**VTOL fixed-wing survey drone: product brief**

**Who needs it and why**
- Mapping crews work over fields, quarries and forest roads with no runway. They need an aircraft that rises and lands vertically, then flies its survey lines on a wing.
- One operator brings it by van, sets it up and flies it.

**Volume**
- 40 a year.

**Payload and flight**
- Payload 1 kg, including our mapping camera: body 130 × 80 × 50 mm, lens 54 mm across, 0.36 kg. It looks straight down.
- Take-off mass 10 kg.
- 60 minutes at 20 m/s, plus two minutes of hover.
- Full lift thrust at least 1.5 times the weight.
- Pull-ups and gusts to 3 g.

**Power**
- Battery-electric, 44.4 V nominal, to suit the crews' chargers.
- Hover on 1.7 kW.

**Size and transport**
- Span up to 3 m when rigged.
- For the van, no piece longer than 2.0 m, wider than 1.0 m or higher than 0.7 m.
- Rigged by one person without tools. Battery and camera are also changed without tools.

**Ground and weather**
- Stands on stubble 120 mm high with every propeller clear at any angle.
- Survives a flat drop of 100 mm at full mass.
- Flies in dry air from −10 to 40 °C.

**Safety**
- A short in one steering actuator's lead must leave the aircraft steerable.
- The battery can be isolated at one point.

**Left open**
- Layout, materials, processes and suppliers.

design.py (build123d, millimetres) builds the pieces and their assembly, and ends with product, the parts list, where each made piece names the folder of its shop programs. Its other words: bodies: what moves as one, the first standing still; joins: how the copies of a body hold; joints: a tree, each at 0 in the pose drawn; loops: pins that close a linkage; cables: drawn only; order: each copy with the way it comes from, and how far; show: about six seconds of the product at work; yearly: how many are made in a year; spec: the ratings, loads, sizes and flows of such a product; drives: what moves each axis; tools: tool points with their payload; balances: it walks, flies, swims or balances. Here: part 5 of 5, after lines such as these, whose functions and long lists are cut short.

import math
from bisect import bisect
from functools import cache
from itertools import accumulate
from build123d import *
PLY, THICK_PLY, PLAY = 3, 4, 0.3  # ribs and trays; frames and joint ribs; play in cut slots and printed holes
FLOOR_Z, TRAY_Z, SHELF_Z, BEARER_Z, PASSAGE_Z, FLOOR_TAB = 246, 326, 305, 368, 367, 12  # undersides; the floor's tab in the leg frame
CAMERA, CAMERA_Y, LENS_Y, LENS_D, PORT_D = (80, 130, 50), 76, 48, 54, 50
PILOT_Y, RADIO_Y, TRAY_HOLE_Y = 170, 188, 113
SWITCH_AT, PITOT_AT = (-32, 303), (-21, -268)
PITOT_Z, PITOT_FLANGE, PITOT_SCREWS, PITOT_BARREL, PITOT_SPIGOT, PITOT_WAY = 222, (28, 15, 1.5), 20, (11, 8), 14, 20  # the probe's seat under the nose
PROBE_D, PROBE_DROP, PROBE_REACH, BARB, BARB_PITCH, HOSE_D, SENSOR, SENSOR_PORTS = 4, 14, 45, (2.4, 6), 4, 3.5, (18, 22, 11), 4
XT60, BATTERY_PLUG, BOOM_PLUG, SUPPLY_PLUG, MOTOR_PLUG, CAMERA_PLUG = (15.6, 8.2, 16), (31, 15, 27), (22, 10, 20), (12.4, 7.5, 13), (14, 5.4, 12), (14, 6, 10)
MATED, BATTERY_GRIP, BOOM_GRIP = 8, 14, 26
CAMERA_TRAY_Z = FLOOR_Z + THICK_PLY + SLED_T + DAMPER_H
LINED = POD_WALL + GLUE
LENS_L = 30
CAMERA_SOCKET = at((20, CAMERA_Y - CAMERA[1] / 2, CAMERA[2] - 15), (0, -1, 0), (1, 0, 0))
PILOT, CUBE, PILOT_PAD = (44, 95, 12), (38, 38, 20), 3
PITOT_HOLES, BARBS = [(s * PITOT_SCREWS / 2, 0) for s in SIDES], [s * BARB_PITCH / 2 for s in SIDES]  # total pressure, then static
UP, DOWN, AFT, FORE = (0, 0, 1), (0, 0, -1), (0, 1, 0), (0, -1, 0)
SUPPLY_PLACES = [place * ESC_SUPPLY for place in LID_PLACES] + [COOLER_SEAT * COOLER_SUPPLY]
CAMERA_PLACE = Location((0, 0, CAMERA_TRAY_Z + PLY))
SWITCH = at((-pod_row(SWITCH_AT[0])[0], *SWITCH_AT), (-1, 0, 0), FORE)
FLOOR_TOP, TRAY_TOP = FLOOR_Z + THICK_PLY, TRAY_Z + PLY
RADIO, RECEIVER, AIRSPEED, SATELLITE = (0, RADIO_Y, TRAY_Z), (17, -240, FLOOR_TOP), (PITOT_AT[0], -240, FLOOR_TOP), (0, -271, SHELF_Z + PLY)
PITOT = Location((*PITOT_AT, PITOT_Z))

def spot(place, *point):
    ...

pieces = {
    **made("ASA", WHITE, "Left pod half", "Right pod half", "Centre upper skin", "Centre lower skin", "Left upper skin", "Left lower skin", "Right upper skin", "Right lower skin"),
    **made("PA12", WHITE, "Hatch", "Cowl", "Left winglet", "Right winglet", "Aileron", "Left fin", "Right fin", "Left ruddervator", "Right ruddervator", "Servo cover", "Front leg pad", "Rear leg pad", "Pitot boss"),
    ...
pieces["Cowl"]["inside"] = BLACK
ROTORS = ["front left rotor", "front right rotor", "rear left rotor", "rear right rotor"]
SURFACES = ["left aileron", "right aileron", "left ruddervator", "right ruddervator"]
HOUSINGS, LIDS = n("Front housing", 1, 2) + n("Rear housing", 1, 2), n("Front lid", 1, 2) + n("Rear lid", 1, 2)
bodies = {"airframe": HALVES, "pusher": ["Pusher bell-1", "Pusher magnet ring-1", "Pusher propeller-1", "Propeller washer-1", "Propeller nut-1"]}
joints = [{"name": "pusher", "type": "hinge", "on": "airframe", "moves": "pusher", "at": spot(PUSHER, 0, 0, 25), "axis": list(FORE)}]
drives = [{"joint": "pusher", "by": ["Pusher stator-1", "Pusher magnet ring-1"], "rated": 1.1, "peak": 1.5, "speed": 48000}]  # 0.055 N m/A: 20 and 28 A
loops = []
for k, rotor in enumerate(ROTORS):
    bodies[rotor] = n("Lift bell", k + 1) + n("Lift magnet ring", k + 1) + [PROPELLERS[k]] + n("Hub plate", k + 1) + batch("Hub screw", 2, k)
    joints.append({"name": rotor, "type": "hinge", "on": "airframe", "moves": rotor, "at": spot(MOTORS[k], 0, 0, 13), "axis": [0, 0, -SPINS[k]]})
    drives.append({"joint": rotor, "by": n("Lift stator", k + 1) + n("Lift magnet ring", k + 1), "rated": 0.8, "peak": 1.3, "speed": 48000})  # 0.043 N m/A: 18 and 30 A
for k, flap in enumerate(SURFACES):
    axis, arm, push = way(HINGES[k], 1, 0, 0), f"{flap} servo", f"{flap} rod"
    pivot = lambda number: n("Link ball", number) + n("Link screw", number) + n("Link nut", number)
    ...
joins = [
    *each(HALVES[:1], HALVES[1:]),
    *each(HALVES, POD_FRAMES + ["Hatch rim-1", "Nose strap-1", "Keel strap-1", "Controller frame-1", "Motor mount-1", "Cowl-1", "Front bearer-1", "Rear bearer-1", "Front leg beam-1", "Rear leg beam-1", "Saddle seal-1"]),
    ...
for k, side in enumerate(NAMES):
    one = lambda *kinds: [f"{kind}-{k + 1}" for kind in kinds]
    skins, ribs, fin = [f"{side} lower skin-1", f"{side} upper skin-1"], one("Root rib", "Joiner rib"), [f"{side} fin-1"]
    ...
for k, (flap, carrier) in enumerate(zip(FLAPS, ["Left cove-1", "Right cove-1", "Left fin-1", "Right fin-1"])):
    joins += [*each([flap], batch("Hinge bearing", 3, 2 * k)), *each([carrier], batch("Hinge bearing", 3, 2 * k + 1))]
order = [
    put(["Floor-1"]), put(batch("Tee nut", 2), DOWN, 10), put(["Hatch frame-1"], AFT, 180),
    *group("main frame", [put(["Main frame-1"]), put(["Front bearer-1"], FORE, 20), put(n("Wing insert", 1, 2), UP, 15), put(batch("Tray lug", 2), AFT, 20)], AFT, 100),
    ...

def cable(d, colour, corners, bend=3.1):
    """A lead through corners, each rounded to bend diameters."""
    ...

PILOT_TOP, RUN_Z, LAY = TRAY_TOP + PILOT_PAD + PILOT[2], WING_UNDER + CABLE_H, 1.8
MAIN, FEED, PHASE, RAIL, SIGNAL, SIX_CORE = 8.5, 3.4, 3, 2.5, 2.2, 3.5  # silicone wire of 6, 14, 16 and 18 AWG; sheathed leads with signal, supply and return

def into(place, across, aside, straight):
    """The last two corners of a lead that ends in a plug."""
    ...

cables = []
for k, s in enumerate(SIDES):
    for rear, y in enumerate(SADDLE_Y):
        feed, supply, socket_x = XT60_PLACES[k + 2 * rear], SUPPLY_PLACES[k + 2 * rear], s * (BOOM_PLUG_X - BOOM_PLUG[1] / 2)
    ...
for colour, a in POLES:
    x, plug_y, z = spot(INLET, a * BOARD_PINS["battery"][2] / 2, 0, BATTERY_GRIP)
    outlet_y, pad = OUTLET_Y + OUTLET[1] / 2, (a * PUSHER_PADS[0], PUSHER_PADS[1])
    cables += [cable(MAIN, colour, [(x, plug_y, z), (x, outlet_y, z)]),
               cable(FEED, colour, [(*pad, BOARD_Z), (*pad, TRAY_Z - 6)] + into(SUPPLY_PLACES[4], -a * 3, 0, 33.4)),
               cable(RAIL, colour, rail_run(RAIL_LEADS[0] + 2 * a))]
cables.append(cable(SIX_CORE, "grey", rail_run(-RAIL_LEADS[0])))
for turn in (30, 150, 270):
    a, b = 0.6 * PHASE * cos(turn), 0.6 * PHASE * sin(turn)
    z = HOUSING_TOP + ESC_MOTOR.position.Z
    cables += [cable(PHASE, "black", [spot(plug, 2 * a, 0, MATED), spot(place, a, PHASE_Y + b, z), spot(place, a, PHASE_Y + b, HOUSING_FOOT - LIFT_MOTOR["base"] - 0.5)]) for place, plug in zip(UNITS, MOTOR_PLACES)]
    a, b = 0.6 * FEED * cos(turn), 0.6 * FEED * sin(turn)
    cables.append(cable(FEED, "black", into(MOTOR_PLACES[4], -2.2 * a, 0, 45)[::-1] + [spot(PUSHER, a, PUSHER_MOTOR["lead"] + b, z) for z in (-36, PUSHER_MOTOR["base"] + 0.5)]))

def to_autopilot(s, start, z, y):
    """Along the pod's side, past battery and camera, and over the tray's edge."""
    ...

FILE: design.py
cables += [
    cable(SIGNAL, "grey", [(14, RADIO_Y - 18, TRAY_Z - 6), (46, RADIO_Y - 18, TRAY_Z - 6), (46, RADIO_Y - 18, 356), (17, 152, 356), (17, 152, PILOT_TOP)]),
    to_autopilot(1, [(RECEIVER[0], RECEIVER[1], FLOOR_TOP + 8), (RECEIVER[0], RECEIVER[1], 289), (59.5, -228, 289)], 289, 146),
    to_autopilot(-1, [(-23, SATELLITE[1], SATELLITE[2] + 4), (-48, SATELLITE[1], SATELLITE[2] + 4), (-59.5, -228, 289)], 289, 146),
    to_autopilot(-1, [(AIRSPEED[0] - 6.5, AIRSPEED[1], FLOOR_TOP + SENSOR[2]), (AIRSPEED[0] - 6.5, AIRSPEED[1], 283), (-59.5, -228, 283)], 283, 152),
    to_autopilot(-1, [spot(SWITCH, -6.5, 0, -LINED - 9.5), (-59.5, -14, 299), (-59.5, 14, 299)], 299, 136),
    to_autopilot(1, [spot(CAMERA_PLACE * CAMERA_SOCKET, x, 0, MATED / 2) for x in (CAMERA_PLUG[0] / 2, 31)], 299, 136),
    cable(SIGNAL, "white", [(0, PILOT_Y - PILOT[1] / 2, PILOT_TOP - 5), (0, TRAY_HOLE_Y, PILOT_TOP - 5), (0, TRAY_HOLE_Y, TRAY_Z - 6)] + into(SUPPLY_PLACES[4], 0, 0, 33.4)),
    *[cable(HOSE_D, "clear", [spot(PITOT, x, 0, PITOT_BARREL[1]), (PITOT_AT[0] + x, PITOT_AT[1], 286),
                              *[(AIRSPEED[0] + x, AIRSPEED[1] + SENSOR_PORTS, z) for z in (286, FLOOR_TOP + SENSOR[2])]]) for x in BARBS],
]


def spin(turns):
    return {rotor: 360 * turns for rotor in ROTORS}


def steer(roll, pitch, yaw):
    return dict(zip(SURFACES, (roll, -roll, pitch + yaw, pitch - yaw)))


product = {
    "name": "VTOL fixed-wing survey drone",
    "yearly": 40,
    "pieces": pieces, "bodies": bodies, "joins": joins, "joints": joints, "loops": loops, "drives": drives,
    "tools": [{"on": "Camera-1", "at": [0, LENS_Y, CAMERA_TRAY_Z + PLY - LENS_L], "payload_kg": 1}],
    "balances": True,  # it flies
    # Rails. Battery, 44.4 V (50.4 full), 200 A fuse: 6 AWG pair and 250 A anti-spark plug to the power board, its surge clamp and its shunt; 38 A in hover, 4 x 30 + 28 + 2 = 150 A for seconds in transition.
    #   Lift motors: each a 40 A fuse, an XT60 and a 14 AWG pair to the boom lead's socket under the wing, and on through the boom to the plug of its 60 V 40 A controller, which limits at 30 A;
    #     three 16 AWG motor leads with a plug; white throttle lead from the autopilot, over the same plugs. 8000 rpm gives 49 to 55 N, and four rotors 1.8 to 2 times the weight.
    #   Pusher: a 40 A fuse and a soldered 14 AWG pair (red on the left pad) to the plug of its 60 V 40 A controller, which limits at 28 A; three 14 AWG motor leads with a plug; white throttle lead.
    # Left and right servo rails, 7.4 V 5 A each, from a regulator of their own behind a 3 A fuse, with 330 uF: two servos ask 3.4 A at stall, and either side alone steers the aircraft home.
    #   Each servo: a 2.5 A fuse and an outlet on the power board, and an orange three-core lead over the wing or tail plug to the plug in its case; a white lead brings each side's two signals from the autopilot.
    # Payload rail, 7.4 V, from a third regulator, with a 2 A fuse at its outlet, by an 18 AWG pair to the autopilot's payload port: a grey lead with supply, trigger and data to the camera's plug.
    # Avionics rail, 5 V 3 A, from a fourth regulator and fuse, by a six-core lead with the current and voltage signals to the autopilot: grey leads to satellite receiver, radio, control receiver and airspeed sensor.
    # Stop: the arming switch (grey lead) and the radio's stop command cut all nine outputs; the battery plug isolates.
    # Two clear hoses lead total and static pressure to the airspeed sensor. They go onto the probe at the bench, up through its boss and the floor, and onto the sensor through the hatch.
    # The wing's leads are laid in the cores before the upper skins go on. The contacts of a lead that passes a grommet snap into their plug afterwards.
    # Leads are drawn by their shortest way, without the autopilot's small plugs; the battery's are 15 longer, those into the wing 100, and those to a controller or a servo 50, so that it lifts out to be unplugged
    "cables": cables,
    "order": order,
    "show": [
        {"move": spin(4), "seconds": 1.5, "steady": True},
        {"move": {**spin(8), "pusher": 1440, **steer(0, 25, 0)}, "seconds": 1.5, "steady": True},
        {"move": {"pusher": 2520, **steer(20, 0, 20)}, "seconds": 1, "steady": True},
        {"move": {"pusher": 3600, **steer(-20, 0, -20)}, "seconds": 1, "steady": True},
        {"move": {**spin(12), "pusher": 3960, **steer(0, 0, 0)}, "seconds": 1.5, "steady": True},
    ],
    "spec": {"grams": 10000, "volts": 44.4, "watts": 1700,
             "loads": [{"on": HOUSINGS[0], "newtons": 55, "way": list(UP)}, {"on": HOUSINGS[2], "newtons": 55, "way": list(UP)},  # full thrust of a lift rotor
                       {"on": "Firewall-1", "newtons": 60, "way": list(FORE)}]},  # and of the pusher
}
